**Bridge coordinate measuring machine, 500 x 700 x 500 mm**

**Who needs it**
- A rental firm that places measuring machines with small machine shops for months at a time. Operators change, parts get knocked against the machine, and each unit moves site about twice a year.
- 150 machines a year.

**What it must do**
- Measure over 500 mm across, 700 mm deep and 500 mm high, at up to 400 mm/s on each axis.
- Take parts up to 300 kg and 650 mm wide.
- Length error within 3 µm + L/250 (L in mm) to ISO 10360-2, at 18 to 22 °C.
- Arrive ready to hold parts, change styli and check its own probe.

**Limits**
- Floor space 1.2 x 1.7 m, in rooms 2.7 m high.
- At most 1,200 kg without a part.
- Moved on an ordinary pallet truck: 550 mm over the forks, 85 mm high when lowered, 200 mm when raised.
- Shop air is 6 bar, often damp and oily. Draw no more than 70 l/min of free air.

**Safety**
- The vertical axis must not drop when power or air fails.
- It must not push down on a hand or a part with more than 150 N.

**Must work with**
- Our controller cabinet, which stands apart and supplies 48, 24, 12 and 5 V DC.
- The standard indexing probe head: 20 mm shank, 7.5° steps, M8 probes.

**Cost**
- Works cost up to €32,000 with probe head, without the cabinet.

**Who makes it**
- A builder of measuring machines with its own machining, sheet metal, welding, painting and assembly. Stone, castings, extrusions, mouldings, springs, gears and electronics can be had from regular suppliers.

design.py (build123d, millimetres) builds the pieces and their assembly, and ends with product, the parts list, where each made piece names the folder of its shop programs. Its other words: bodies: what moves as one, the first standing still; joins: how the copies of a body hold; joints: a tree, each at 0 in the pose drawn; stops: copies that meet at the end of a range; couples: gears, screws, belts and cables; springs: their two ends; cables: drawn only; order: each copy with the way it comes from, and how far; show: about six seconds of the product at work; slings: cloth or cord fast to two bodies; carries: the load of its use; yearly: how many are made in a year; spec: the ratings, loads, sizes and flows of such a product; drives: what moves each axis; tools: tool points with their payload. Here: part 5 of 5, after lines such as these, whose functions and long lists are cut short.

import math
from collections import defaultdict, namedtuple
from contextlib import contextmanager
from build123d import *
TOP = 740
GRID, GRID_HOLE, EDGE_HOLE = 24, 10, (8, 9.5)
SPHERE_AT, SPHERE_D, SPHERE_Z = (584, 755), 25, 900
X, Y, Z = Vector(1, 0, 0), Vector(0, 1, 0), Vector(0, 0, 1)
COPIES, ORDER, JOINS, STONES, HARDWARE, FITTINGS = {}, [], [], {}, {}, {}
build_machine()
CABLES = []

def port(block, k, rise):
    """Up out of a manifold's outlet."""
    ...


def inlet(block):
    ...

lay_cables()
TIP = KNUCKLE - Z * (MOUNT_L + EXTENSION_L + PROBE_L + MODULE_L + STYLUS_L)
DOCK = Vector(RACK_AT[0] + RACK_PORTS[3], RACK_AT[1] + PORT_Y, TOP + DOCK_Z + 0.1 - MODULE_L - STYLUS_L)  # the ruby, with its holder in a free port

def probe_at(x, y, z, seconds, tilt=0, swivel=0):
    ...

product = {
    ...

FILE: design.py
    # Supplies, all from the controller's cabinet through the sockets of the service plate:
    #   48 V, 12 A peak, size 18 socket (24 contacts used): three servo amplifiers, each with a lead of its own to the Y, X or Z motor and its encoder (5 A, 3 A and 3 A peak).
    #   24 V, 0.5 A, size 24 socket (60 used): the three junction boards (limit switches, and the quill's clamp valve on the third), and the pressure switch.
    #   5 V, 0.6 A, size 24 socket: the three read heads, through their boards; their quadrature signals return to the counters in the same leads.
    #   12 V, 1 A, size 24 socket: the head's two motors and the probe's trigger, by the lead down the quill to the plug behind the head.
    #   The pendant plugs into the size 12 socket. Its stop button and the pressure switch lie in the loop of a safety relay, for a stop of category 1:
    #   the amplifiers brake at peak current (Y stops in 37 mm and 0.2 s, X in 19 mm), and the clamp valve vents. After 0.3 s the 48 V contactor drops; its break
    #   contacts put a braking resistor across each motor, also when the mains fail. The check valve keeps the pads afloat that long if the air fails.
    #   Each limit switch has an input of its own amplifier, which from there on holds that direction to 100 mm/s and half its rated force, and leaves the way back free.
    #   The bridge then meets its buffers with 0.75 J and 400 N, and presses them in by 5 mm.
    #   Air at 6 bar: 26 l/min for 30 pads in five lines, on films of 5 to 10 microns, and 31 l/min more while the quill rises at full speed; the carriage then has 5.8 bar.
    "cables": CABLES,
    # Screws and nuts of the drives and of all that moves are set with medium threadlocker; those in inserts take 1 N m (M4) and 8 N m (M6), the beam's 25 N m.
    "order": ORDER,
    "show": [
        probe_at(*DOCK - Y * 30, 0.7), probe_at(*DOCK, 0.3), probe_at(*DOCK - Y * 30, 0.3), probe_at(*DOCK - Y * 30 + Z * 100, 0.3),
        probe_at(*SPHERE_AT, 960, 0.4), probe_at(*SPHERE_AT, SPHERE_Z + SPHERE_D / 2 + 1.6, 0.3), probe_at(*SPHERE_AT, 980, 0.2),
        probe_at(434, 300, 900, 1.1), probe_at(434, 300, TOP + GRID + 1.6, 0.4), probe_at(300, 384, 980, 0.6),
        probe_at(560, 384, 1000, 0.9, 67.5, 90), probe_at(560, 384, 850, 0.4, 67.5, 90), probe_at(531.6, 384, 850, 0.3, 67.5, 90),
        probe_at(570, 384, 1050, 0.5, 67.5, 90), probe_at(*TIP, 1.1),
    ],
    "carries": [{"on": ["Table-1"], "newtons": 3000}],
    "spec": {"grams": 1000000, "size": [1080, 1510, 2510], "volts": 48,
             "flows": [{"of": "air", "bar": 6, "in": list(inlet(1)), "out": list(port(1, 0, 0)[0]), "bore": 4}]},
}
